Builders of prefabricated houses can't find enough people to lift studs and nail wall frames all day. A maker of industrial robots, selling through firms that build and service production cells, wants a floor-standing six-axis robot arm with a tool that grips and nails timber. It takes a stud from a rack, lays it on the framing table, lets go, and nails the wall plate to the stud's end.

It is a middle-priced machine: price counts, but a stopped line costs the builder more. The arm must know its position after a power cut. A stop must leave the arm standing and the stud held, and staff must be able to free a trapped person with the drives off. Control and inverters stand in a separate cabinet.

The works cuts and hardens gear teeth but can't grind their flanks. No dies or moulds will be bought for this volume.

| Target or limit | Value |
|---|---|
| Yearly volume | 300 |
| Load on the flange, tool included | 200 kg |
| Centre of that load | up to 0.3 m from the flange's centre, any way |
| Reach, base axis to wrist centre | 2.95 m |
| Turn of the base | 300° |
| Speed of base, shoulder and elbow with a stud | 80°/s |
| Placing of the stud at the grip, from either side | within 1 mm |
| Mass, all that stands on the floor | 2,000 kg |
| Bolted-down area, without plugs and hoses | 1.3 × 1.0 m |
| Stud | 38 × 140 × 2,440 mm, 6.5 kg |
| Nails | 50 to 90 mm, two lengths ready |
| Tool flange | ISO 9409-1-160 |
| Foot | eight M24 on an 800 mm circle, in four pairs 15° apart |
| Surroundings | 5 to 40 °C, sawdust; drives and boards IP54 |
| Supply | 400 V three-phase, 24 V, 6 bar |
| Safety | ISO 10218-1 |

# The design

**What 200 kg at nearly three metres asks**

I put the shoulder 320 mm ahead of the base axis and 780 mm up. The lower arm is 1,185 mm long, and the forearm runs 1,445.5 mm, 200 mm above the elbow. With the lower arm 85° forward, the wrist centre reaches 320 + 1,181 + 1,459 = 2,960 mm.

The flange is 180 mm beyond the wrist centre, so at full stretch the load hangs 1.64 m from the elbow: 200 × 9.81 × 1.64 = 3,200 N m. Forearm and wrist add about 1,500, which makes 4,700 N m. The shoulder sees about 10,800 N m.

No reducer I want to pay for holds 10,800 N m all day, so the shoulder needs help. A counterweight 0.6 m behind it would have to weigh 5,350 / (9.81 × 0.6) = 910 kg, and that breaks the 2,000 kg limit. I use a spring balancer. Three nested springs, the middle one wound the other way, pull on a 160 mm crank. They give 14.5 kN with the arm upright. At 85° the rod has moved 166 mm at 117 N/mm, so the pull is 34 kN on a 158 mm lever, or 5,350 N m.

The worst place is then near 45°, where the load asks about 9,100 N m and the balancer gives only 2,900. Some 6,200 N m are left for the drive.

The elbow's motor could sit at the shoulder and work through a parallel rod. That would take 76 kg of motor and reducer off the elbow and save 76 × 9.81 × 1.185 = 880 N m at full stretch. But the rod limits how far the forearm folds back, and it needs room beside the balancer. I put the drive at the elbow and get 250° of travel there.

**Six drives**

Axes 1, 2, 3 and 6 get bought cycloidal reducers whose own main bearings carry the links. I count 85% of each motor's torque, or the gear's rating if that is lower.

| Axis | Ratio | Rated, N m | Steady load, N m |
|---|---|---|---|
| 1 | 182 | 3,920 | none on a level floor |
| 2 | 236 | 7,000 | 6,200; 6,800 with the load 0.3 m out |
| 3 | 210 | 4,900 | 4,700; 5,290 with the load 0.3 m out |
| 4 | 79 | 1,300 | 200 × 9.81 × 0.48 = 940 |
| 5 | 83 | 1,300 | 940 |
| 6 | 121 | 669 | 200 × 9.81 × 0.3 = 590 |

Axis 3 is 8% over its rating with the load 0.3 m out, though far below its peak of 11,760. The next reducer size would cure that, but it adds weight at the elbow. The brief asks for that load, so before release axis 3 must have a larger reducer, chosen for the weight of the changed wrist too, and the forearm must sit higher to clear it. The shoulder has only 200 N m to spare, and 140 at 80°/s, so the balancer has to be worked out again with the weight of all the new reducers.

Axes 4 and 5 are spur trains of three stages. The forearm's shaft must be hollow for cables, and a train lets the wrist's motor lie inside the housing instead of standing out on the tilt axis. The price is play. Hardened flanks that can't be ground, on fixed centres, need 0.10 to 0.16 mm a mesh. At axis 5 that adds up to 0.16/104 + 0.12/90/3.47 + 0.10/67.5/16.6 = 0.0020 rad. At axis 4 it is 0.12/123 + 0.10/72/4.82 + 0.10/61.5/19.3 = 0.0013 rad. Either is too much for 1 mm at the jaws' tips, so before release both joints must be laid out afresh with a cycloidal reducer as the last stage, hollow at axis 4, whose ratio divides the gears' play.

The lower arm stands on one side, on the right. A fork would need a second bearing in line at each end. With one side, the screws go in from outside through deep pockets. At the shoulder, eighteen M16 screws of class 12.9 sit on a 236 mm circle. The peak of 16,800 N m asks 142 kN of friction there, or 7.9 kN a screw, against about 19.5 kN from 130 kN of preload at a friction of 0.15.

A 36 mm pin in the turning frame meets a lug on the base and allows ±170°. At axis 1's peak of 9,400 N m it takes 32 kN on a 39 mm lever, which bends it at 275 MPa. I make it of 42CrMo4, as a part to be renewed after a crash. Whether it stops the arm from full speed with 200 kg is still to be worked out.

**Castings without dies**

At 300 a year with no dies, the links are sand castings on cores. Base, frame, lower arm, arm housing, forearm and the small tilt housing are ductile iron, which the mass limit allows. The wrist housing is aluminium A356, because every kilogram there loads the elbow and the shoulder. Its main bearing sits in a steel sleeve, since aluminium grows away from a steel ring when warm; the sleeve is shrunk in, and twenty M5 screws hold it at any heat. Sand casting asks for draft, rounded rooms that a core can form, 3 mm of stock on most machined faces and lugs to hold the awkward pieces on the mill.

Gears are 16MnCr5, turned, hobbed and case-hardened, with their seats ground. Panels, hatches and the hose brackets are laser-cut sheet, and the guide pins, the stop pin and the bearing sleeve are turned.

**The tool**

The cage is laser-cut 6061 plate, 12 and 15 mm thick. Two pairs of jaws close on the stud's 38 mm width. In each, a 40 mm cylinder pushes with 754 N at 6 bar, of which I count 565 N. The stud's centre lies 105 mm outside the nearer pair, which therefore carries 64 × 340/235 = 93 N. At a friction of 0.3, its two faces hold 339 N.

Two bought coil nailers keep two nail lengths ready. A nailer fixed low would foul the frame while the stud is laid down, so each rides on a slide, one with 210 mm of travel and a telescopic one with 480 mm. Lowered, both fire about 60 mm below the jaws' tips. The arm itself presses the nose against the wall plate.

**Cables, and what happens at a stop**

The main harness rises through axis 1 in a tube of 98 mm bore, climbs inside the lower arm and enters the forearm from behind. The ±300° of axis 4 twists it over about 1.25 m. The tool's hoses and cable share the hinged clamps inside the lower arm, and otherwise run outside, where they are easy to change.

Motor 6 gets one plug on the tilt axis. Its two cables turn a corner there and twist with axis 5, so I treat them as wearing parts.

Every motor has a brake. A stop cuts the tool's 24 V and empties its air, while check valves keep the jaws shut. They would hold a trapped hand too: a manual bleed isn't in the model yet, and each jaw must get one. Six guarded buttons release single brakes from a service supply that the cabinet's key turns on. A released shoulder or elbow can drop, so the manual must have the arm slung first. A battery keeps the position count through a power cut.

**Building and servicing it**

Frame, first reducer and base are joined first, because the base's screws go in from below. The unit then drops over two pins on the floor plate. Shoulder drive and lower arm follow, then the balancer, which is assembled under a press. Upper arm and wrist are built on the bench. The forearm's cable clamp goes in through the opening for motor 5, so that motor comes late. Access covers, oil and tool are last.

Four screws hold each motor; motors 5 and 6 lie under covers. Changing the first reducer means lifting the whole arm off its plate.

**Check against the brief**

| Target | Verdict |
|---|---|
| 300 a year | no dies needed; not costed, so the middle price is still to be shown |
| 200 kg | narrow, to be tested: at the flange, axis 3 needs about 4,700 of its 4,900 N m, and a forearm and wrist 13% heavier than I estimate would use up the rest; the tilting moments on the reducers' bearings are still to be checked |
| Load 0.3 m out | missed: axis 3 is 8% over its rating at full stretch; axis 2 is narrow, 6,800 of 7,000 N m on estimated weights, until the balancer is reworked; axes 4 and 5 hold at 940 of 1,300, axis 6 at 590 of 669 |
| Reach 2.95 m | met, 2.96 m |
| Base turn 300° | met, 340° |
| 80°/s with a stud | narrow, to be tested: the shoulder needs about 3,200 N m, and 5.5 kW × 0.85 / 1.40 rad/s gives 3,340. With 200 kg, the worst steady lift is about 43°/s. With the present drives, elbow and base meet it: at most 1,500 + 62.5 × 9.81 × 2.32 = 2,920 of 3,340 N m, and 2,430 of 3,600 rpm |
| Placing within 1 mm | missed: 0.0020 × 860 mm = 1.7 mm at the jaws' tips from axis 5 alone when its load reverses. With the new gearing, placing from either side would still miss: the arc minute of play usual in a cycloidal reducer makes 2,950 × 0.00029 = 0.9 mm at axis 1 alone, its spur stage adds 0.1 and axis 4 another 0.2. Axis 1 must get a reducer with less play, and then be tested |
| 2,000 kg | met by estimate, 1,480 kg; heavy castings could bring it near 1,650 |
| 1.3 × 1.0 m | met, 1.13 × 0.86 m |
| Stud and nails | sizes met: the jaws close from 60 to 38 mm, and both nailers take 50 to 90 mm; grip in a hard stop to be tested |
| Flange and foot | met: eleven M12 on 160 mm, eight M24 on 800 mm at 45 ± 7.5° |
| 5 to 40 °C, IP54 | to be tested |
| Supply | met: motors 400 V, brakes and boards 24 V, tool 24 V and 6 bar |
| ISO 10218-1 | to be assessed, with brake holding tests |

Two more things need watching. The balancer's outer support hangs on a hollow outrigger that I expect to give about 0.4 mm at full pull. And the thick spots of the tilt housing and the trunnion brackets may hold small voids, so I'll have first castings cut open.

The model that follows still has the old drives at base, wrist and elbow, and the old balancer.

design.py (build123d, millimetres) builds the pieces and their assembly, and ends with product, the parts list, where each made piece names the folder of its shop programs. Its other words: bodies: what moves as one, the first standing still; joins: how the copies of a body hold; joints: a tree, each at 0 in the pose drawn; stops: copies that meet at the end of a range; loops: pins that close a linkage; couples: gears, screws, belts and cables; springs: their two ends; order: each copy with the way it comes from, and how far; show: about six seconds of the product at work; stands: false if it is held, hung or bolted down; mounted: what a wall, door or bench holds; yearly: how many are made in a year; spec: the ratings, loads, sizes and flows of such a product; drives: what moves each axis; tools: tool points with their payload; harnesses: wires and cables with their ends, holds and runs, cut to length. Part 1 of 6:

FILE: design.py
"""Six-axis arm, 200 kg at 2.95 m, with a timber gripper and nailers.

Each link is drawn in its own frame, on its axis: x forward, y to the robot's left, z up.
"""

import math
from contextlib import contextmanager, nullcontext
from functools import partial
from types import SimpleNamespace as Sizes

from build123d import *


# ---------------------------------------------------------------- axes
SHOULDER_X, SHOULDER_Z = 320, 780
LOWER_ARM, ELBOW_RISE, FOREARM, FLANGE = 1185, 200, 1445.5, 180
POSE = (-31, -25, 14, 0, 102, 17)
RANGES = ((-170, 170), (-65, 85), (-180, 70), (-300, 300), (-130, 130), (-360, 360))
SPEEDS = (100, 90, 90, 170, 120, 190)

# ---------------------------------------------------------------- shop sizes
STOCK = 3  # on cast faces that are machined
LEAD = 0.8  # lead-in of seats and shaft ends
EDGE_BREAK = 0.35  # of cut edges that a hand meets
SLOT_PLAY, SLOT_RUN = 0.02, 2  # of a dowel across and along its slot
PRESS, SNUG, SLIP = 0.04, 0.02, 0.04  # on diameter; bearing rings and keyed hubs sit snug
PILOT, FLANGE_PILOT = 0.03, 0.15  # play of the drives' spigots in their ground seats, and of the forearm's turned ones
RING_LEAD, BACK_LEAD = 1.5, (14, 4)  # lead-ins for O-rings: a chamfer, or (degrees, length) where it is cut from behind
SHAFT_LEAD = 30  # degrees of the cones that lead a shaft into its bearings and seals
MARK_D, MARK_DEPTH = 3, 2  # zero marks: two face each other across each joint when it stands at 0
PITCH = {3: 0.5, 4: 0.7, 5: 0.8, 6: 1, 8: 1.25, 10: 1.5, 12: 1.75, 16: 2, 24: 3}
CLEARANCE = {3: 3.4, 4: 4.5, 5: 5.5, 6: 6.6, 8: 9, 10: 11, 12: 13.5, 16: 17.5, 24: 25}
COUNTERBORE = {6: 12, 8: 15, 10: 18, 12: 20, 16: 26, 24: 48}
PRESS_NUT = {4: (5.5, 7, 3.2), 5: (6.5, 8, 4), 6: (8, 10, 5)}  # hole, across flats, height
DRILL_POINT, JIG_POINT = 0.182, 0.3  # heights of a 140 and a 118 degree point, in diameters
FIXTURE_HOLE = 6.6  # a casting is screwed to the machine's table through these
PLUG_D, PLUG_PITCH, PLUG_LENGTH = 16, 1.5, 12  # DIN 908 M16 x 1.5
BEND_K = 0.38
HARD_WASHER = {12: (13, 20, 2), 16: (17, 28, 2.5)}  # ISO 7092, 300 HV

# ---------------------------------------------------------------- bought drive units
# Servo motors: flange on z = 0, shaft toward -z. Spigots to IEC 60072.
LARGE = Sizes(name="Large motor", side=175, corner=16, length=255, flange=18, cover=34, spigot=130, pcd=200, screw=12, shaft=32, reach=58, key=(10, 8), socket=(28, 238, 10, (-21, 21)), kg=24,
              sold="AC servo motor 5.5 kW, 35 N m to 1500 rpm, 3600 rpm at most, 400 V 20 A, with 24 V brake, resolver and PTC")
MEDIUM = Sizes(name="Medium motor", side=130, corner=21, length=205, flange=13, cover=32, spigot=110, pcd=145, screw=8, shaft=32, reach=42, key=None, socket=(22, 189, 8, (-15, 15)), kg=11,
               sold="AC servo motor 3 kW, 20 N m to 1500 rpm, 2300 rpm at most, 400 V 7 A, with 24 V brake, resolver and PTC")
SMALL = Sizes(name="Small motor", side=100, corner=12, length=170, flange=11, cover=24, spigot=80, pcd=112, screw=6, shaft=19, reach=30, key=(6, 6), socket=None, kg=5.5,
              sold="AC servo motor 1.8 kW, 6.5 N m to 2600 rpm, 3900 rpm at most, 400 V 4 A, with 24 V brake, resolver, PTC and one hybrid socket")
MOTOR_SPIGOT = 9
# The small motor's one plug lies on axis 5 and turns in the support shaft. A straight driver reaches its two screws down that bore, and its neck clamps both cables
HYBRID = Sizes(face=54, width=24, length=38, body=18, neck=14, screws=26, cables=10, cable=6.2)
PINION_SHANK, PINION_DEPTH, PINION_PIN = 22, 36, 24  # 85 MPa of bending at the peak torque
# Cycloidal reducers: the case's flange bears on z = 0, the motor stands at +z, the output faces -z
REDUCER = {
    1: Sizes(body=400, flange=470, thick=35, pcd=440, count=24, screw=12, inside=55, face=75, out=330, out_pcd=270, out_screw=16, group=(6, 14), hollow=120, motor=LARGE, motor_at=None, ratio=37.34, kg=92,
             sold="hollow cycloidal reducer size 400C, 37.34:1, 3920 N m, with main bearings, cassette seal and centre gear"),
    2: Sizes(body=350, flange=410, thick=35, pcd=382, count=24, screw=12, inside=85, face=55, out=300, out_pcd=236, out_screw=16, group=(6, 14), hollow=0, motor=LARGE, motor_at=166, ratio=236, kg=98,
             sold="cycloidal reducer size 700N, 236:1, 7000 N m, with main bearings, seal and input gear"),
    3: Sizes(body=280, flange=334, thick=30, pcd=308, count=20, screw=12, inside=60, face=55, out=236, out_pcd=186, out_screw=12, group=(6, 14), hollow=0, motor=LARGE, motor_at=165, ratio=210, kg=52,
             sold="cycloidal reducer size 500N, 210:1, 4900 N m, with main bearings, seal and input gear"),
    6: Sizes(body=138, flange=176, thick=20, pcd=158, count=12, screw=8, inside=26, face=37, out=116, out_pcd=80, out_screw=8, group=(4, 26), hollow=0, motor=SMALL, motor_at=56, ratio=121, kg=8,
             sold="cycloidal reducer size 80N, 121:1, 784 N m, with main bearings, seal and input gear"),
}
OUTPUT_SEAT, DOWEL_ANGLE = 5, 120  # a link is centred this deep on its reducer's output, and clocked by a dowel between two groups of screws
OUTPUT_DOWEL = {16: (12, 30), 12: (12, 30), 8: (8, 20)}  # by the size of those screws

# ---------------------------------------------------------------- spur stages (module, pinion, wheel)
STAGE_1 = (3, 23, 112)
STAGES_4 = ((1.5, 20, 82), (2, 18, 72), (3, 17, 82))
STAGES_5 = ((1.5, 18, 90), (2.5, 15, 72), (4, 15, 52))
PLAIN_ANGLE, WRIST_ANGLE = 20, 25  # pressure angles of axis 1, and of axes 4 and 5
# Play of a mesh by its module, 0.04 modules or more, half of it off each gear. It takes up 0.03 for the centres, 0.03 for run-out, 0.01 for a shrunk wheel
# and 0.025 for the aluminium wrist at 0 C. The flanks stay as hobbed and hardened
BACKLASH, AXIS_1_BACKLASH = {1.5: 0.1, 2: 0.1, 2.5: 0.12, 3: 0.12, 4: 0.16}, 0.2
WHEEL_KEY = (8, 7, 16)  # DIN 6885
# The wheels are shrunk on (diameter, interference): friction alone carries three times their rated torque
WHEEL_SEATS = {"4a": (25, 0.04), "4b": (38, 0.06), "5a": (25, 0.04), "5b": (45, 0.08)}
# Bearings and seals: bore, outside, width
COUNTER_BEARING, BEARING_SHOULDER = (20, 42, 15), 26
BEARING_CAP = Sizes(spigot=52, flange=80, thick=7, pcd=65, relief=36.5, cage=3, pins=42)  # it holds a cup; the shim under its flange is picked to set the preload
SHIM_T, CUP_WIDTH = 0.5, 12
NOSE_BEARING, TAIL_BEARING = (120, 180, 38), (100, 140, 25)
TILT_BEARING, SUPPORT_BEARING = (100, 140, 16), (60, 85, 13)  # RB 10016, 61912
CENTRE_BEARING, CENTRE_BEARING_Z = (140, 175, 18), 390  # above the teeth of the centre gear; its foot slides into the reducer's own ball bearing
CENTRE_END_PLAY, CENTRE_SHOULDER = 0.5, 164  # under the frame's shoulder, which meets the outer ring only
EYE_BEARING, EYE_SEAL = (50, 90, 23), (50, 68, 8)
TUBE_SEAL, NOSE_SEAL, TAIL_SEAL, TILT_SEAL = (110, 130, 12), (150, 180, 15), (85, 110, 12), (100, 120, 10)
BUSH, ROD_WIPER = (50, 56, 40), (50, 60, 7)

# ---------------------------------------------------------------- floor plate and base
PLATE_T, PLATE_BACK, PLATE_FRONT, PLATE_HALF, PLATE_CORNER, PLATE_BEVEL = 40, -590, 470, 430, 120, 2
FOOT_PCD, FOOT_SPREAD, FOOT_T = 800, 7.5, 58
# The base drops over two tapered pins with 0.1 of play: a round hole places it, and a slot along their line clocks it
GUIDE_PIN, GUIDE_PIN_Y, GUIDE_PLAY, GUIDE_SHANK, GUIDE_SLOT, GUIDE_DEPTH = 25, 346, 0.1, 20, 29, 26
BASE_TOP, BASE_ROOF = 215, 183
BASE_BELL = [(345, -STOCK), (341, 70, 25), (292, 132, 60), (204, 178, 20), (200, BASE_TOP + OUTPUT_SEAT + STOCK)]
BASE_ROOM = [(312, -30), (313, 16, 4), (330, 28, 8), (328, 66, 15), (283, 122, 50), (190, 172, 20), (170, BASE_ROOF - STOCK, 5), (46, BASE_ROOF - STOCK), (45, 250)]
TUNNEL_END, TUNNEL_HALF, TUNNEL_TOP, TUNNEL_ROOF = -420, 135, 206, 190
BOX_T, BOX_BACK, BOX_KNEE, BOX_FRONT, BOX_HALF, BOX_DROP = 3, -621, -450, -235, 250, 206
BOX_THROAT = -390  # where the front walls meet the tunnel
PANEL_W, PANEL_H, PANEL_Y, PANEL_Z = 226, 150, 121, 120
# The pin bears the drive's peak torque at 275 MPa; a crash at full speed bends it, and it is renewed
STOP_RADIUS, STOP_PIN, STOP_SLEEVE, STOP_SEAT, STOP_TOP = 292, 36, 56, 60, 268

# ---------------------------------------------------------------- frame
FRAME_FOOT, DECK, RING_FACE = 290, 428, -30
TUBE_SEAL_Z = CENTRE_BEARING_Z + CENTRE_BEARING[2] + 2  # the mouth of its seat
MOTOR_1_BEARING = 123  # degrees from the frame's front
TURNTABLE = [(262, FRAME_FOOT - STOCK), (262, 316, 8), (232, 334, 12), (230, 420, 18), (84, 422, 4), (80, DECK + STOCK)]
SHOULDER_RING = [(230, RING_FACE - STOCK), (234, 0), (231, 72, 22), (152, 119, 20), (130, 139)]
# z, x0, x1, y0, y1, corner
PEDESTAL = [(345, 90, 250, -80, 90, 50), (385, 80, 360, -112, 135, 55), (435, 76, 468, -128, 160, 60), (500, 80, 530, -112, 150, 55), (560, 86, 552, -62, 142, 36), (630, 91, 553, -28, 135, 28),
            (700, 99, 549, -23, 116, 26), (770, 112, 540, -20, 60, 25)]
RECESS = [(44, 419, 22), (409, 419, 22), (362, 668, 26), (122, 668, 26)]
RECESS_FACE, RECESS_FLOOR, RECESS_WALL = 248, 138, 20
RECESS_SCREWS = [(63, 431), (226, 429), (392, 431), (374, 550), (348, 655), (242, 658), (134, 655), (95, 550)]
# A split rubber seal closes the recess's duct round its eight cables: its mouth, its sizes, and each cable's hole in turn
DUCT_AT, DUCT_D, DUCT_SEAL_T, DUCT_SQUEEZE, DUCT_PCD = (56, 190, 500), 50, 20, 1.5, 32
DUCT_HOLES = {"j2": 7.6, "j1": 7.6, "j7": 6.1, "brakes": 5.7, "j3": 7.6, "j4": 7.6, "j5": 7.6, "j6": 7.6}
TRUNNION = (-300, -200, 625)
BRACKET_Y, BRACKET_T, BRACKET_DROP, BRACKET_FOOT, BRACKET_SCREWS = 186, 42, 60, 30, 58
STOP_ARM, STOP_LEAD, STOP_HALF, STOP_END = 276, 15, 22, -36  # axis 2: radius, degrees ahead of the arm, half the lug, its end
ELBOW_STOP, ELBOW_STOP_LEAD, ELBOW_STOP_END = 193, 102, -108  # the same for axis 3
DAMPER_T, DAMPER, ELBOW_DAMPER = 20, (68, 38), (40, 32)
TILT_STOP, TILT_STOP_HALF = (65, 84), 12  # axis 5: the radii between which a lug meets the cable cheek's sector
STOP_MARGIN = 1  # degrees between the end of a range and its stop
# The outrigger, a box under the tray, carries the outer trunnion into the turntable: radius, half width, underside
OUTRIGGER_BEARING, OUTRIGGER = 236, [(150, 116, 322), (260, 114, 322), (400, 92, 338), (462, 74, 366)]
OUTRIGGER_ROOM = [(246, 94, 344), (380, 76, 354), (436, 60, 370)]

# ---------------------------------------------------------------- balancer
CRANK = 160
BARREL_BACK, BARREL_FLOOR, BARREL_NOSE, BARREL_BORE = -114, 335, 360, 266
BARREL = [(160, BARREL_BACK - STOCK), (161, BARREL_BACK + 28, 8), (145, BARREL_BACK + 42, 10), (144, 350, 28), (84, 356, 4), (80, BARREL_NOSE + STOCK)]
BARREL_PCD, GUIDE_PCD, CAP_PCD = 294, 116, 150
GUIDE_D, GUIDE_FLANGE, GUIDE_LENGTH = 86, 18, 170
OUTER_BUSH = GUIDE_FLANGE - ROD_WIPER[2] - 1 - BUSH[2]  # it lies behind the wiper
ROD_D, ROD_CHROME = 49.89, 0.025  # as ground, and the hard chrome on it: 0.06 of play in the bushes
PISTON_FACE, PISTON_T = -86, 26
SPRING_STEP, SPRING_PLAY = 5, 1  # each spring has its own step on the piston and in the barrel, which centres it
EYE_R, EYE_T, EYE_NECK = 60, 44, 92
# Three nested springs, the middle one of the other hand: 117 N/mm, 14.5 kN upright, and 34 kN and 5350 N m at 85 degrees, under 700 MPa
OUTER_SPRING = Sizes(wire=26, outer=256, coils=6, free=524, back=2 * SPRING_STEP)
MIDDLE_SPRING = Sizes(wire=20, outer=198, coils=8.5, free=569, back=SPRING_STEP)
INNER_SPRING = Sizes(wire=16, outer=152, coils=11.5, free=569, back=0)
SPRINGS = {"Outer spring": OUTER_SPRING, "Middle spring": MIDDLE_SPRING, "Inner spring": INNER_SPRING}

# ---------------------------------------------------------------- lower arm
ARM_INSIDE, ARM_PARTING, ARM_WALL = -152, -168, 11
# z, x0, x1, outer y, bevel across, bevel deep
ARM_ROWS = [(-178, 10, 70, -184, 14, 6), (-140, -28, 128, -222, 30, 20), (-70, -52, 178, -272, 42, 38), (30, -58, 208, -312, 52, 48), (160, -56, 226, -332, 58, 52), (320, -54, 222, -335, 60, 52), (480, -62, 204, -333, 60, 52),
            (640, -76, 184, -329, 58, 50), (800, -96, 166, -325, 58, 50), (950, -122, 156, -320, 58, 50), (1080, -146, 156, -304, 54, 46), (1185, -156, 156, -276, 42, 36), (1270, -130, 130, -246, 34, 26), (1318, -80, 80, -218, 24, 16), (1340, -30, 30, -190, 12, 7)]
HUB_2 = Sizes(r=190, face=-85, floor=-118, pocket=136)
HUB_3 = Sizes(r=162, face=-150, floor=-180, pocket=110)
ARM_WINDOWS = [(66, 500), (34, 750)]
ARM_WINDOW = (96, 60)
ARM_CLAMPS = [(85, 365), (55, 620), (-20, 990)]
ARM_BOSSES = [(24, 250), (10, 500), (80, 700), (10, 960)]
ARM_BOSS_FACE, ARM_PAD_END = -337, (-22, 960)  # the last boss is an oblong pad
ARM_SPOTS = [(x, y, z + step) for x, y, z in ((109, -332, 219), (58, -314, 988)) for step in (-9, 9)]
TIE_MOUNT = (188, -196, 640)
EAR_FACE, EAR_BORE, EAR_DEPTH = -174, 46, 62

# ---------------------------------------------------------------- arm housing and forearm
DRUM_FACE = -95
DRUM = [(171, DRUM_FACE - STOCK), (175, 0), (173, 26, 18), (128, 62, 12), (122, 73)]
NOSE_END, NOSE_RECESS = 222, 14
# x, y0, y1, z0, z1, corner
TRUNK = [(-150, -120, 150, 90, 345, 100), (-90, -93, 124, 104, 336, 78), (0, -91, 112, 110, 328, 70), (90, -92, 108, 104, 320, 76), (165, -100, 104, 98, 306, 96)]
CASE_FACE, CASE_FRONT, CASE_BACK = -196, -108, -252
CASE_BOSS_R = 14  # inside the cover, 7 of wall round each screw's counterbore
MOTOR_4 = (-70, 200, 170)
COUNTER_4_BEARING = 92  # degrees round the motor
SEAT_BOSS_R, SEAT_BOSS_END = 33, -96  # closes the seat of countershaft 4a with 12 of wall
WHEEL_4A_GAP = 1  # round its tips, which leaves 5 of wall at the seat of countershaft 4b
FIRST_4, LAST_4, SECOND_4 = (-148, -128), (-190, -155), (-218, -194)  # faces of the three stages
WHEEL_4_SEAT, SHAFT_THREAD, SHAFT_BORE, WHEEL_4_KEY = 95, 90, 62, (10, 8, 28)
WHEEL_4_SHRINK = 0.09  # 45 MPa on the seat: friction alone carries 3400 N m
PRELOAD_RING = (100.3, 116, 2)  # between the wheel and the tail bearing
LINER, LINER_END = (52, 58), 130  # bore and outside
TUBE_START, TUBE_END, TUBE_PCD, WRIST_PCD = 244, 975, 172, 190
TUBE = [(103, TUBE_START - STOCK), (102, 420, 200), (98, 606, 8), (114, 614, 6), (114, 646, 8), (90, 660, 14), (82, 945, 3), (83, TUBE_END - 25), (108, TUBE_END - 23), (108, TUBE_END + 9)]
HATCH_X, HATCH_FACE, TUBE_BOSS = 385, 99, (520, 104)
TUBE_PAD, TUBE_PAD_FACE = (495, 565, -52, -34), -97
GAUGE_ANGLE, TUBE_GAUGE_HOLE, WRIST_GAUGE_HOLE = 150, (580, 98.5), (-452, 108)  # small holes high on the right side: x, radius
TUBE_CLAMP_AT, TUBE_CLAMP_SEAT, TUBE_CLAMP_STUD = (895, 68, 0), 80, 21  # the cables twist over the 1.25 m behind this clamp
HATCH = [(-78, 0, 12), (-48, -42, 12), (52, -42, 12), (74, -18, 10), (74, 18, 10), (52, 42, 12), (-48, 42, 12)]
HATCH_SCREWS = [(-64, 0), (62, -14), (62, 14)]

# ---------------------------------------------------------------- wrist, about its centre
WRIST_START = TUBE_END - FOREARM
SLOT_HALF, SLOT_BACK, TILT_HALF = 91, -200, 76
GEAR_CHEEK = [(0, 0, 136), (-130, 0, 128), (-318, 0, 94), (-130, 0, 128)]
CABLE_CHEEK = [(0, 0, 106), (-200, 0, 112), (-375, 42, 48), (-375, -42, 48), (-200, 0, 112)]
GEAR_FACE, GEAR_FLOOR, GEAR_CROWN, CABLE_FACE, CABLE_FLOOR, CABLE_CROWN = -136, -110, -187, 126, 104, 172
# x, y0, y1, half height, corner
WRIST_BODY = [(-452, -101, 101, 101, 98), (-410, -116, 110, 102, 80), (-340, -126, 118, 107, 62), (-270, -127, 119, 113, 56), (SLOT_BACK, -127, 119, 118, 54)]
MOTOR_5_Y = -66
FIRST_5, LAST_5, SECOND_5 = (-132, -114), (-142, -112), (-163, -145)  # faces of the three stages
TILT_PCD, SUPPORT_PCD, TILT_SCREW_SINK, THRUST_FACE = 78, 92, 12.5, -159
# A steel sleeve lines the aluminium round the main bearing. Its fit holds to 60 C; at any heat its screws hold it by 30 kN of friction, and its lip clamps the outer ring
SLEEVE = Sizes(outside=148, shrink=0.06, flange=174, thick=5, lip=127, nip=0.02, pcd=160, count=20)
TILT_BACK, TILT_NOSE, CAP_END = -60, 118, -150
TILT_BODY = [(TILT_BACK - STOCK, 73, 80, 30), (0, 74, 84, 34), (50, 74, 85, 44), (96, 74, 82, 68)]  # x, half width, half height, corner
CAP_SCREWS = [(y, z) for y in (-36, 36) for z in (-69, 69)]
BADGE_D, BADGE_T = 118, 1
DISC_D, TOOL_PCD, TOOL_PILOT = 200, 160, 100  # ISO 9409-1-160-11-M12

# ---------------------------------------------------------------- tool: origin on the flange, z up, x along the board
ADAPTER_T, CHANGER_D, CHANGER_PCD, CAGE_TOP, CAGE_FOOT = 25, 150, 122, -120, -605
DECK_T, SIDE_T, CAGE_HALF_X, CAGE_HALF_Y = 15, 12, 200, 130
JAW_X, JAW_W, JAW_T, JAW_TIP, JAW_STROKE = (-165, 70), 36, 20, -680, 25
JAW_FORCE = 565
TIMBER = (2440, 38, 140)  # a 2 x 6 stud, 8 feet long
TIMBER_X, TIMBER_TOP = -270, -632
SLIDE_W, SLIDE_D, CARRIAGE_T = 90, 60, 15
NAILER_OFFSET, NAILER_PCD, NAILER_PLATE_T = 97, 118, 10

# ---------------------------------------------------------------- plugs, clips and brackets
SHOULDER_PLUGS = [(SHOULDER_X, 94, SHOULDER_Z + 178), (SHOULDER_X + 174, 94, SHOULDER_Z - 38)]
TURNTABLE_PLUG = (0, -229, 364)
RING_PAD = (SHOULDER_X, -12, SHOULDER_Z + 250)  # a screw guards the thread of this calibration pad
BASE_DRAIN, DRAIN_WELL = (199, 0, 198), 63  # under the reducer of axis 1
SHOULDER_DRAIN = (SHOULDER_X, RING_FACE, SHOULDER_Z - 229)  # at the foot of the oil room of axis 2
TILT_PLUGS = {"+Z": (70, -27, 79), "-Z": (70, -27, -79)}
TILT_GAUGE_HOLE = (46, -27, 85)
ELBOW_PLUGS = [(168, 4, -20), (-168, 4, -20)]
COVER_PLUGS = [(CASE_BACK + 9, 10, 294), (CASE_BACK + 9, 110, 130)]
LAMP_AT = (CASE_BACK + 8, 78, 330)
SADDLE_TOP, FIN_TOP = 334, 146
TUBE_POSTS = [(630, 0, 122), (880, 0, 104)]
BASE_CLAMPS, EARTH_POINT = [(-365, y, TUNNEL_ROOF) for y in (10, 70)], (-400, -100, 150)
PEDESTAL_POSTS = [(70, 70, 505), (70, -10, 484)]
TRAY_CLIP, BATTERY_CLIP = (150, -215, 414), (126, RECESS_FLOOR + STOCK, 491)
CASE_POST, CHEEK_CLIP = (-165, 292, 140), (-170, CABLE_FLOOR + STOCK, 56)
MANIFOLD_AT, MANIFOLD_SCREWS = (-530, -190), [(u, 0) for u in (-68, 68)]
# The tool's air and 24 V reach the manifold through two cut-off units on the connector box's left wall: each one's inlet on the manifold, and its depth
CUT_OFFS, CUT_OFF_Z, CUT_OFF_HALF, CUT_OFF_SCREWS = {"Dump valve": (-36, 72), "Safety relay": (36, 38)}, 115, (30, 54), [(-22, -62), (22, 62)]
MANIFOLD_INLET = (38, 22)  # y, z
SIDE_BRACKET_SCREWS = [(TRUNNION[0] + u, TRUNNION[1] - BRACKET_Y - 24, 530) for u in (-30, 30)]
KEEL_SCREWS = [(-45, 0, -188), (45, 0, -188)]
SADDLE_CLIPS = [(x, y, SADDLE_TOP) for x, y in ((64, 56), (124, 10), (122, -50))]
RIM_CLIPS = [(-290, 114, 112), (-30, 114, 112)]
GROOVE = (2.3, 4)  # for O-rings of 3 cord, squeezed 23%
FACE_RING = 140  # bore of the O-ring that keeps the oil of axis 1 from the base's screw holes
DRESS_T, ELBOW_REACH = 6, 200
SHOULDER_CLIP = (-265, 800)
SHOULDER_SPARE_HOLES = [(-325, 585), (-290, 585), (-310, 645), (-205, 645)]
ELBOW_PLATE_SCREWS = [(-40, 83), (-40, 55)]
POWER_SOCKET_SCREWS = [(u, v) for u in (-65, 65) for v in (-16, 16)]  # size 24 B
SIGNAL_SOCKETS = [(-40, 0), (40, 0)]
CLIP_REACH, CLIP_T = 7, 2
ARM_CLAMP, BASE_CLAMP, FOREARM_CLAMP, FOREARM_GUIDE = (27, (36, 68)), (23, (24,)), (17, (TUBE_CLAMP_AT[1],)), (40, (HATCH_FACE,))  # bore, heights of the bores
FOOT_CLIP = (50, -180)
BOARD_T, BATTERY_D, BUTTON_PITCH = 2, 34, 20
BRAKE_BUTTONS = [(196, 550 + BUTTON_PITCH * (k - 2.5)) for k in range(6)]
GUARD_HALF, GUARD_SCREWS = (14, 86), [(0, -76), (0, 76)]
CHANGER_PILOT = 63
SWIVEL_RING, SWIVEL_REACH, SWIVEL_TOP, STAY_ANGLES = (260, 280), 113, 209, [135, 165]
TONGUE = Sizes(angle=141, r=102, width=16, length=68)  # of the stay; 30 N m of drag bend it by 70 MPa
BACK_SCREWS, FRONT_SCREWS, END_SCREWS, FENCE_SCREWS = (-160, -70, 15, 170), (-38, 15, 70, 125, 180), (-105, -15), (-556, -524)
CYLINDER_Y, CYLINDER_L, CYLINDER_Z = 75, 54, CAGE_FOOT + DECK_T + 32
CYLINDER_SCREWS = [(u, v) for u in (-24, 24) for v in (12, 40)]
LONG_SLIDE = Sizes(x=285, y=-CAGE_HALF_Y - SIDE_T, side=1, low=-605, high=-45, head=60, at=-350, drop=180, stroke=210, stage=0)
SHORT_SLIDE = Sizes(x=-95, y=CAGE_HALF_Y, side=-1, low=-585, high=-140, head=0, at=-208, drop=50, stroke=320, stage=160)  # telescopic
STAGE_W, STAGE_D = 40, 42
SLIDE_HEADS = (150, 190, 290, 330)
SLIDE_SCREWS = [(u, z) for u in (20, 70) for z in (-450, -190)]
CARRIAGE_SCREWS = [(u, v) for u in (-16, 16) for v in (-50, 50)]
VALVE_BOX_AT, VALVE_BOX_SCREWS = (117.5, -420), [(u, v) for u in (-70, 70) for v in (-85, 85)]
NAILER_INLET, NAILER_PILOT = 256, (-100, 16, 66)  # the supply, and the port of the trigger valve
DECK_PLUG = (-160, -20, 419)
GEAR_RATING = (3920, 7000, 4900, 1300, 1300, 784)  # N m


# ================================================================ geometry
WAYS = {"+X": Vector(1, 0, 0), "-X": Vector(-1, 0, 0), "+Y": Vector(0, 1, 0), "-Y": Vector(0, -1, 0), "+Z": Vector(0, 0, 1), "-Z": Vector(0, 0, -1)}
ON_FLOOR = (Align.CENTER, Align.CENTER, Align.MIN)
HANGING = (Align.CENTER, Align.CENTER, Align.MAX)


def facing(at, way):
    """The plane through a point whose normal is that way."""
    return Plane(Vector(at), x_dir=(0, 1, 0) if way[1] == "X" else (1, 0, 0), z_dir=WAYS[way])


def spot(axis, level, u, v):
    return Vector({"X": (level, u, v), "Y": (u, level, v), "Z": (u, v, level)}[axis])


def polar(r, angle, centre=(0, 0)):
    return centre[0] + r * math.cos(math.radians(angle)), centre[1] + r * math.sin(math.radians(angle))


def bolt_circle(at, way, pcd, count, start=None):
    """Points on a circle: count of them, evenly spaced, or at the angles listed."""
    angles = count if isinstance(count, list) else [(180 / count if start is None else start) + 360 * k / count for k in range(count)]
    return [facing(at, way).from_local_coords(polar(pcd / 2, a)) for a in angles]


def tangents(circles):
    """The straight stretches of a belt that runs anticlockwise round circles (u, v, r); a negative r bends it inward."""
    runs = []
    for (u0, v0, r0), (u1, v1, r1) in zip(circles, circles[1:] + circles[:1]):
        out = math.degrees(math.atan2(v1 - v0, u1 - u0) - math.acos((r0 - r1) / math.hypot(u1 - u0, v1 - v0)))
        runs.append((polar(r0, out, (u0, v0)), polar(r1, out, (u1, v1))))
    return runs


def belt(axis, level, circles, grow=0):
    runs = [[spot(axis, level, *p) for p in run] for run in tangents([(u, v, r + grow) for u, v, r in circles])]
    return Wire([e for (a, b), (c, _) in zip(runs, runs[1:] + runs[:1]) for e in (Edge.make_line(a, b), Edge.make_tangent_arc(b, b - a, c))])


def corner_circle(before, corner, after):
    """Centre and signed radius of a corner's rounding, and the points where it starts and ends."""
    p = Vector(corner[:2])
    a, b = (Vector(before[:2]) - p).normalized(), (Vector(after[:2]) - p).normalized()
    half = math.acos(a.dot(b)) / 2
    centre, run = p + (a + b).normalized() * corner[2] / math.sin(half), corner[2] / math.tan(half)
    return (centre.X, centre.Y, math.copysign(corner[2], b.cross(a).Z)), p + a * run, p + b * run


def corners(points):
    """The circles in the corners (u, v, r) of an anticlockwise polygon."""
    return [corner_circle(points[k - 1], p, points[(k + 1) % len(points)])[0] for k, p in enumerate(points)]


def oblong(u0, u1, v0, v1, r):
    return corners([(u0, v0, r), (u1, v0, r), (u1, v1, r), (u0, v1, r)])


def outline(points):
    """A face in the XY plane from corners (u, v), or (u, v, r) where they are rounded."""
    ends = [corner_circle(points[k - 1], p, points[(k + 1) % len(points)])[1:] if len(p) > 2 else (Vector(p), Vector(p)) for k, p in enumerate(points)]
    edges = []
    for (_, left), (start, end) in zip(ends[-1:] + ends, ends):
        edges.append(Edge.make_line(left, start))
        if start != end:
            edges.append(Edge.make_tangent_arc(start, start - left, end))
    face = Face(Wire(edges))
    return face if face.normal_at().Z > 0 else -face


def spun(profile, axis="Z", centre=(0, 0), solid=True):
    """A profile (r, level[, corner]) revolved about an axis; a solid one is closed to the axis."""
    points = [(0, profile[0][1]), *profile, (0, profile[-1][1])] if solid else profile
    return facing(spot(axis, 0, *centre), "+" + axis) * Solid.revolve(Plane.XZ * outline(points), 360, Axis.Z)


def drafted(axis, circles, rows, edge=0):
    """A belt's outline carried through rows (level, growth), with the last row's edge rounded."""
    body = Solid.make_loft([belt(axis, level, circles, grow) for level, grow in rows], ruled=True)
    last = [e for e in body.edges() if all(abs(tuple(e @ t)["XYZ".index(axis)] - rows[-1][0]) < 1e-3 for t in (0, 0.5, 1))]
    return body.fillet(edge, last) if edge else body


def flowing(axis, rows):
    """A smooth body through sections (level, circles)."""
    return Solid.make_loft([belt(axis, level, circles) for level, circles in rows])


def stepped(start, *steps, lead=LEAD):
    """The profile of a shaft from steps (diameter, end), with a lead-in at both ends. A third size is the length of a cone at the step's start, or, if negative, at its end."""
    points, z = [], start
    for d, end, *cone in steps:
        length = sum(cone)
        low = d / 2 - abs(length) * math.tan(math.radians(SHAFT_LEAD))
        points += [(low, z), (d / 2, z + length)] if length > 0 else [(d / 2, z)]
        points += [(d / 2, end + length), (low, end)] if length < 0 else [(d / 2, end)]
        z = end
    (r0, z0), (r1, z1) = points[0], points[-1]
    return [(r0 - lead, z0), (r0, z0 + abs(lead)), *points[1:-1], (r1, z1 - abs(lead)), (r1 - lead, z1)]


def bored(start, *steps):
    return stepped(start, *steps, lead=-LEAD)


def tooth_gap(module, count, form):
    """The gap between two involute teeth."""
    pitch, angle = module * count / 2, math.radians(form.angle)
    base, tip, root = pitch * math.cos(angle), pitch + 1.1 * module, pitch - 1.25 * module
    involute = lambda a: math.tan(a) - a
    half = lambda r: math.degrees((math.pi * module / 2 + form.backlash) / (2 * pitch) - involute(angle) + involute(math.acos(min(base / r, 1))))
    at = lambda r, side: Vector(polar(r, side * half(r)))
    low = max(base, root)
    edges = [Edge.make_three_point_arc(*(at(r, side) for r in (r0, 0.55 * r0 + 0.45 * r1, r1))) for side in (-1, 1) for r0, r1 in ([(low, pitch), (pitch, tip)] if count < 60 else [(low, tip)])]
    foot = 0.5 if low > root else 1  # below the base circle the flank runs out in the hob's fillet
    edges += [Edge.make_three_point_arc(at(root, foot * side), at(0.6 * root + 0.4 * low, 0.86 * side), at(low, side)) for side in (-1, 1) if low > root]
    return Face(Wire([*edges, Edge.make_line(at(root, -foot), at(root, foot)), Edge.make_three_point_arc(at(tip, -1), at(tip, 0), at(tip, 1))]))


def centres(stage):
    return stage[0] * (stage[1] + stage[2]) / 2


def tips(module, count):
    return module * (count + 2)


# ================================================================ features
# Each works on the piece that is being built and enters its sizes in FEATURES, from which the programs are written.
FEATURES, CUTTERS = [], []


def feature(kind, cutters=(), **sizes):
    FEATURES.append(Sizes(kind=kind, **sizes))
    CUTTERS.extend(cutters)


@contextmanager
def machining():
    """Takes all that the features inside it cut away off the piece, in one go."""
    CUTTERS.clear()
    yield
    if CUTTERS:
        add(list(CUTTERS), mode=Mode.SUBTRACT)


def cast(bodies, rooms=()):
    """The raw casting: its outer bodies, less the rooms that cores form."""
    outer = bodies[0]
    for body in bodies[1:]:
        outer = outer.fuse(body)
    casting = outer
    for room in rooms:
        casting = casting.cut(room)
    add(casting)
    feature("cast", outer=outer, rooms=list(rooms), casting=casting)


def faced(at, way, d, stock=STOCK, cored=0):
    """A round face, with the stock above it taken off."""
    feature("faced", [Solid.make_cylinder(d / 2, stock + 1, facing(at, way))], at=Vector(at), way=way, d=d, stock=stock, cored=cored)


def flattened(at, way, width, height, stock=STOCK, corner=32):
    """An oblong face, with the stock above it taken off."""
    cutter = facing(at, way) * Solid.extrude(Face(belt("Z", 0, oblong(-width / 2, width / 2, -height / 2, height / 2, corner))), (0, 0, stock + 1))
    feature("flattened", [cutter], at=Vector(at), way=way, width=width, height=height, stock=stock, corner=corner)


def seat(at, way, d, depth, cored=0, lead=LEAD, ground=False):
    """A bore with a flat floor and a lead-in at its mouth. Fits too large for the boring head are ground to H6."""
    profile = [(d / 2, -depth), (d / 2, -lead), (d / 2 + lead, 0)] if lead else [(d / 2, -depth), (d / 2, 0)]
    feature("seat", [facing(at, way) * spun(profile)], at=Vector(at), way=way, d=d, depth=depth, cored=cored, lead=lead, ground=ground)


def sealed_seat(at, way, d, depth):
    """For the spigot and O-ring of a motor or reducer."""
    seat(at, way, d, depth, cored=d - 2 * STOCK, lead=RING_LEAD, ground=True)


def wheel_room(at, way, stage, depth, cored=0, gap=4):
    """Clears whatever the casting leaves within that gap of a wheel's tips."""
    seat(at, way, tips(stage[0], stage[2]) + 2 * gap, depth, cored=cored, lead=0)


def back_lead(at, way, d):
    """The lead-in at the far mouth of a bore, which lies at that point."""
    angle, length = BACK_LEAD
    feature("back_lead", [facing(at, way) * spun([(d / 2 + length * math.tan(math.radians(angle)), 0), (d / 2, length)])], at=Vector(at), way=way, d=d)


def blind_hole(at, out, d, depth):
    """Drilled in a jig, into a face that looks that way."""
    out = Vector(out).normalized()
    hole = spun([(0, -depth - JIG_POINT * d), (d / 2, -depth), (d / 2, 1), (0, 1)], solid=False)
    feature("blind", [Plane(Vector(at), z_dir=out) * hole], points=[Vector(at) + out], out=out, drill=d, deep=depth + 1)


def zero_mark(at, out):
    blind_hole(at, out, MARK_D, MARK_DEPTH)


def gauge_hole(x, r):
    blind_hole((x, *polar(r, GAUGE_ANGLE)), (0, *polar(1, GAUGE_ANGLE)), 5, 3)


def spigot(at, way, d, height, around):
    """A round stud on a shoulder, cut free out to the diameter around."""
    profile = [(d / 2, 0), (around / 2, 0), (around / 2, height), (d / 2 - LEAD, height), (d / 2, height - LEAD)]
    feature("spigot", [facing(at, way) * spun(profile, solid=False)], at=Vector(at), way=way, d=d, height=height, around=around)


def sunk(points, way, d, above):
    """Spot faces or counterbores whose floors lie at the points."""
    feature("sunk", [Solid.make_cylinder(d / 2, above, facing(p, way)) for p in points], points=[Vector(p) for p in points], way=way, d=d, above=above)


def drilled(points, way, d, depth, kind="drilled"):
    hole = spun([(0, -depth - DRILL_POINT * d), (d / 2, -depth), (d / 2, 0), (0, 0)], solid=False)
    feature(kind, [facing(p, way) * hole for p in points], points=[Vector(p) for p in points], way=way, d=d, drill=d, deep=depth)


def countersunk(points, way, d, depth):
    """Through holes for ISO 10642 screws."""
    r, head = CLEARANCE[d] / 2, 1.15 * d
    hole = spun([(r, -depth), (r, r - head), (head, 0)])
    feature("drilled", [facing(p, way) * hole for p in points], points=[Vector(p) for p in points], way=way, d=2 * r, drill=2 * r, deep=depth, countersink=2 * head)


def fixture_holes(points, way, depth):
    drilled(points, way, FIXTURE_HOLE, depth, "fixture")


def finished_holes(kind, points, way, d, depth, drill, deep, **sizes):
    hole = spun([(0, -deep - DRILL_POINT * drill), (drill / 2, -deep), (drill / 2, -depth), (d / 2, -depth), (d / 2, 0), (0, 0)], solid=False)
    feature(kind, [facing(p, way) * hole for p in points], points=[Vector(p) for p in points], way=way, d=d, depth=depth, drill=drill, deep=deep, **sizes)


def tapped(points, way, d, depth, pitch=None):
    pitch = pitch or PITCH[d]
    finished_holes("tapped", points, way, d, depth, round(d - pitch + 0.01, 1), depth + 2 * pitch, pitch=pitch)


def reamed(points, way, d, depth):
    finished_holes("reamed", points, way, d, depth, d - 0.3, depth + 2)


def oil_ports(points, way, above, depth):
    sunk(points, way, 24, above)
    finished_holes("tapped", points, way, PLUG_D, depth - 3, PLUG_D - PLUG_PITCH, depth, pitch=PLUG_PITCH)


def turned(outside, inside=()):
    """A turned body about z, from its outer profile and its bore's."""
    add(spun([*outside, *inside[::-1]], solid=not inside))
    feature("turned", outside=list(outside), inside=list(inside))


def skimmed(profile, way, stock_r):
    """One end of a casting, turned about x down to a profile that rises from that end."""
    (r0, x0), (r1, x1), out = profile[0], profile[-1], WAYS[way].X * (STOCK + 1)
    cutter = spun([(0, x0 + out), (0, x0), *profile, *([(stock_r, x1)] if r1 < stock_r else []), (stock_r, x0 + out)], "X", solid=False)
    feature("skimmed", [cutter], profile=profile, way=way)


def teeth(module, count, z0, z1, angle=WRIST_ANGLE, play=None):
    form = Sizes(angle=angle, backlash=(play or BACKLASH[module]) / 2)
    gap = Pos(0, 0, z0) * Solid.extrude(tooth_gap(module, count, form), (0, 0, z1 - z0))
    feature("teeth", [Rot(0, 0, 360 * (k + 0.5) / count) * gap for k in range(count)], module=module, count=count, z0=z0, z1=z1, form=form)


def cap_seat(face, way, outside):
    """Takes a bearing cap from a cover's outside, which lies so far beyond the inner face of the bearing."""
    cap, out, flange = BEARING_CAP, WAYS[way], COUNTER_BEARING[2] - SHIM_T
    seat(Vector(face) + out * outside, way, cap.flange + 1, outside - flange, lead=0)
    seat(Vector(face) + out * flange, way, cap.spigot, flange + 2)
    tapped(bolt_circle(Vector(face) + out * flange, way, cap.pcd, 3), way, 6, flange + 3)


def key_depth(key):
    """How deep a parallel key lies in its shaft."""
    return round(0.6 * key[1] * 2) / 2


def keyway(bore, key, z0, z1):
    top = bore / 2 + key[1] - key_depth(key) + 0.3
    feature("keyway", [Solid.make_box(top, key[0], z1 - z0, Plane((0, -key[0] / 2, z0)))], width=key[0], top=top, z0=z0, z1=z1)


def keyseat(at, way, along, key):
    width, _, length = key
    plane = Plane(Vector(at), x_dir=WAYS[along], z_dir=WAYS[way])
    ends = [((length - width) / 2 * side, 0, width / 2) for side in (-1, 1)]
    cutter = plane * Solid.extrude(Face(belt("Z", -key_depth(key), ends)), (0, 0, key_depth(key)))
    feature("keyseat", [cutter], points=[plane.from_local_coords(e[:2]) for e in ends], way=way, width=width, depth=key_depth(key))


def slot(at, way, along, width, length, depth):
    plane = Plane(Vector(at), x_dir=along, z_dir=WAYS[way])
    rim = plane * belt("Z", 0, [((length - width) / 2 * side, 0, width / 2) for side in (-1, 1)])
    feature("slot", [Solid.extrude(Face(rim), -depth * WAYS[way])], at=Vector(at), way=way, rim=rim, width=width, depth=depth)


def dowel_slot(at, way, pivot, d, depth):
    """Points at the spigot or dowel that places the piece: this dowel only clocks it, and their distance may scatter."""
    slot(at, way, Vector(pivot) - Vector(at), d + SLOT_PLAY, d + SLOT_RUN, depth)


def pierced(face, points, d):
    return face.cut(*[Pos(*p) * Face(Wire.make_circle(d / 2)) for p in points]).face()


def windowed(face, windows):
    return face.cut(*[Face(belt("Z", 0, oblong(*w))) for w in windows]).face()


def sheet(face, thick, flanges=()):
    """Sheet on z = 0. A flange (from, to, angle, face) folds off the right of that edge, at a radius of one thickness; its face has x along the edge and -y outward."""
    add(Solid.extrude(face, (0, 0, thick)))
    for start, end, angle, leaf in flanges:
        edge = Vector(end) - Vector(start)
        plane = Plane(Vector(start), x_dir=edge, z_dir=(0, 0, 1))
        hinge = Axis((0, 0, 2 * thick if angle > 0 else -thick), (-math.copysign(1, angle), 0, 0))
        section = Plane.XZ * outline([(0, 0), (edge.length, 0), (edge.length, thick), (0, thick)])
        add([plane * Solid.revolve(section, abs(angle), hinge), plane * Solid.extrude(leaf, (0, 0, thick)).rotate(hinge, abs(angle))])
    feature("sheet", face=face, thick=thick, flanges=list(flanges))


def leaf(length, drop, r=4):
    return outline([(0, 0), (0, -drop, r), (length, -drop, r), (length, 0)])


# ================================================================ places that follow from the sizes
def output_angles(unit, gap=0):
    """An output's screws stand in three groups between its crankshafts; gap is where one of these lies."""
    count, step = unit.group
    return [gap + 60 + 120 * group + step * (k - (count - 1) / 2) for group in range(3) for k in range(count)]


def output_dowel(unit, at, way, turn=DOWEL_ANGLE):
    """The place of the dowel on an output's face, its diameter and its length."""
    return bolt_circle(at, way, unit.out_pcd, [turn]), *OUTPUT_DOWEL[unit.out_screw]


def dowel_seat(unit, at, way, turn=DOWEL_ANGLE):
    (dowel,), d, length = output_dowel(unit, at, way, turn)
    dowel_slot(dowel, way, at, d, length / 2 + 1)


def along_belt(circles, grow, count, start=0):
    wire = belt("Z", 0, circles, grow)
    return [(round(p.X, 1), round(p.Y, 1)) for p in (wire @ ((k + start) / count) for k in range(count))]


def bearing_of(a, b):
    return math.degrees(math.atan2(b[1] - a[1], b[0] - a[0]))


def meeting(a, ra, b, rb):
    """The point at ra from a and rb from b, on the left of the line from a to b."""
    span = math.dist(a, b)
    return polar(ra, bearing_of(a, b) + math.degrees(math.acos((ra**2 + span**2 - rb**2) / (2 * ra * span))), a)


SHOULDER = (SHOULDER_X, SHOULDER_Z)
FOOT_HOLES = [polar(FOOT_PCD / 2, 45 + 90 * k + side * FOOT_SPREAD) for k in range(4) for side in (-1, 1)]
SIGNAL_SOCKET_SCREWS = [polar(20, 45 + 90 * k, p) for p in SIGNAL_SOCKETS for k in range(4)]
GUIDE_PINS = [(0, -GUIDE_PIN_Y), (0, GUIDE_PIN_Y)]
BOX_SCREWS = [(x, y) for x in (-395, -300) for y in (-95, 95)]
MOTOR_1 = polar(centres(STAGE_1), MOTOR_1_BEARING)
CRANK_ANGLE = bearing_of(SHOULDER, (TRUNNION[0], TRUNNION[2]))  # the springs are longest with the arm upright
EAR = polar(CRANK, CRANK_ANGLE)
ROD_REST = math.dist(SHOULDER, (TRUNNION[0], TRUNNION[2])) - CRANK
EYE_AT = polar(CRANK, CRANK_ANGLE - POSE[1], SHOULDER)
ROD_OUT = math.dist(EYE_AT, (TRUNNION[0], TRUNNION[2])) - ROD_REST
ROD_STROKE = math.dist(polar(CRANK, CRANK_ANGLE - RANGES[1][1], SHOULDER), (TRUNNION[0], TRUNNION[2])) - ROD_REST
SPRING_LENGTH = BARREL_FLOOR - PISTON_FACE - ROD_OUT
AXIS_4 = (0, ELBOW_RISE)
COUNTER_4A = polar(centres(STAGES_4[0]), COUNTER_4_BEARING, MOTOR_4[1:])
COUNTER_4B = meeting(AXIS_4, centres(STAGES_4[2]), COUNTER_4A, centres(STAGES_4[1]))
GEAR_CASE = [(*AXIS_4, 148), (*MOTOR_4[1:], 90), (*COUNTER_4A, 100), (*COUNTER_4B, 100)]
CASE_SCREWS = along_belt(GEAR_CASE, -10, 14)
CASE_DOWELS = along_belt(GEAR_CASE, -10, 2, 1 / 14)
CASE_JACKS = along_belt(GEAR_CASE, -10, 2, 3 / 14)  # threads that lift the cover off its dowels
CASE_EARS = [polar(103, -50, MOTOR_4[1:]), polar(161, 118, AXIS_4), (110, 53)]
COUNTER_5B = -centres(STAGES_5[2])
COUNTER_5A = COUNTER_5B - centres(STAGES_5[1])
MOTOR_5_X = COUNTER_5A - centres(STAGES_5[0])
GEAR_SCREWS = [(x, side * z) for side in (-1, 1) for x, z in [*(polar(123, a) for a in (13, 39, 65, 91)), (-62, 119), (-122, 115), (-190, 106), (-255, 94), *(polar(81, a, GEAR_CHEEK[2]) for a in (100, 132, 164))]]
GEAR_DOWELS = [polar(123, 52), (-222, -100)]
GEAR_JACKS = [(x, -z) for x, z in GEAR_DOWELS]
GEAR_PLUGS, GEAR_COVER_THREADS = [(-200, 43), (-32, -84)], [(-85, z) for z in (-38, 38)]
BADGE_FLOOR = THRUST_FACE - COUNTER_BEARING[2] - BEARING_CAP.thick - 0.5
CABLE_SCREWS = [(x, side * z) for side in (-1, 1) for x, z in [polar(95, 30), (-20, 96), (-110, 98), (-200, 101), (-310, 88), (-395, 73)]]
CABLE_COVER_THREADS, LABEL_X = [(-135, z) for z in (-36, 36)], -312
SMB_AT, SMB_SIZE, SMB_POST = (286, 545), (100, 150), 10  # measurement board
BRAKE_AT, BRAKE_SIZE, BRAKE_POST = (196, 550), (64, 140), 90
BATTERY_AT = Vector(BATTERY_CLIP) + (0, BATTERY_D / 2 + 3, -BATTERY_D / 2 - 3 - CLIP_REACH)


def board_holes(size, centre=(0, 0)):
    return [(centre[0] + u * (size[0] / 2 - 5), centre[1] + v * (size[1] / 2 - 5)) for u in (-1, 1) for v in (-1, 1)]


def about_shoulder(angle):
    """The frame of something that turns with the lower arm, at that angle of axis 2."""
    return Pos(SHOULDER_X, 0, SHOULDER_Z) * Rot(0, angle, 0)

# ================================================================ links
def make_base():
    unit, rim = REDUCER[1], BASE_TOP + OUTPUT_SEAT
    foot = drafted("Z", corners([(250, -165, 20), (446, -88, 38), (446, 88, 38), (250, 165, 20)]), [(-STOCK, 0), (FOOT_T + STOCK, -3)], 8)
    rib = drafted("Z", oblong(190, 352, -16, 16, 14), [(40, 0), (128, -5)], 7)
    tunnel = drafted("Z", oblong(TUNNEL_END, -150, -TUNNEL_HALF, TUNNEL_HALF, 24), [(-STOCK, 0), (TUNNEL_TOP + STOCK, -7)])
    stop = drafted("Z", oblong(-STOP_RADIUS - 32, -STOP_RADIUS + 48, -21, 21, 8), [(TUNNEL_TOP - 10, 0), (STOP_TOP, -2)], 4)
    pin_bosses = [spun([(36, -STOCK), (33, 84, 8)], "Z", p) for p in GUIDE_PINS]
    duct = drafted("Z", oblong(TUNNEL_END - 60, -176, 12 - TUNNEL_HALF, TUNNEL_HALF - 12, 24), [(-30, 0), (TUNNEL_ROOF, -7)], 14)
    x, y, z = EARTH_POINT
    duct = duct.cut(drafted("X", oblong(-TUNNEL_HALF, y + 12, z - 12, z + 12, 8), [(x, 0), (x + 22, 0)]))
    with BuildPart() as base, machining():
        cast([spun(BASE_BELL), *(Rot(0, 0, 45 + 90 * k) * body for k in range(4) for body in (foot, rib)), tunnel, stop, *pin_bosses], [spun(BASE_ROOM), duct])
        fixture_holes([(*polar(428, 45 + 90 * k), FOOT_T + STOCK) for k in range(4)], "+Z", FOOT_T + 10)
        fixture_holes([(*polar(140, 120 * k + 10), BASE_ROOF - STOCK) for k in range(3)] + [(-350, y, TUNNEL_ROOF) for y in (-70, 70)], "-Z", 46)
        faced((0, 0, 0), "-Z", 924, cored=610)
        screws = bolt_circle((0, 0, BASE_ROOF), "+Z", unit.out_pcd, output_angles(unit))
        sunk(screws, "-Z", COUNTERBORE[16], 5)
        seat((*GUIDE_PINS[0], 0), "-Z", GUIDE_PIN, GUIDE_DEPTH)
        slot((*GUIDE_PINS[1], 0), "-Z", WAYS["+Y"], GUIDE_PIN, GUIDE_SLOT, GUIDE_DEPTH)
        faced((0, 0, rim), "+Z", 410, cored=88)
        seat((0, 0, rim), "+Z", unit.out, OUTPUT_SEAT, cored=88, ground=True)
        dowel_seat(unit, (0, 0, BASE_TOP), "+Z")
        seat((0, 0, BASE_TOP), "+Z", TUBE_SEAL[0], 25, cored=88, ground=True)
        drilled([p + (0, 0, BASE_TOP - BASE_ROOF) for p in screws], "+Z", CLEARANCE[16], BASE_TOP - BASE_ROOF + 1)
        sunk([(*p, FOOT_T) for p in FOOT_HOLES], "+Z", COUNTERBORE[24], 5)
        drilled([(*p, FOOT_T) for p in FOOT_HOLES], "+Z", CLEARANCE[24], FOOT_T)
        tapped([(*p, TUNNEL_TOP + STOCK) for p in BOX_SCREWS], "+Z", 6, 14)
        drilled([(u + side * 20, v, TUNNEL_TOP + STOCK) for u, v, _ in BASE_CLAMPS for side in (-1, 1)], "+Z", CLEARANCE[6], 21)
        tapped([EARTH_POINT], "-X", 6, 14)
        oil_ports([BASE_DRAIN], "+X", 8, 20)
        blind_hole(BASE_DRAIN, WAYS["+X"], 10, BASE_DRAIN[0] - DRAIN_WELL - 1)
        blind_hole((DRAIN_WELL, 0, BASE_TOP), WAYS["+Z"], 11, BASE_TOP - BASE_DRAIN[2] + 6)
        zero_mark((-TURNTABLE[0][0] - 6, 0, STOP_TOP), WAYS["+Z"])
    return base.part
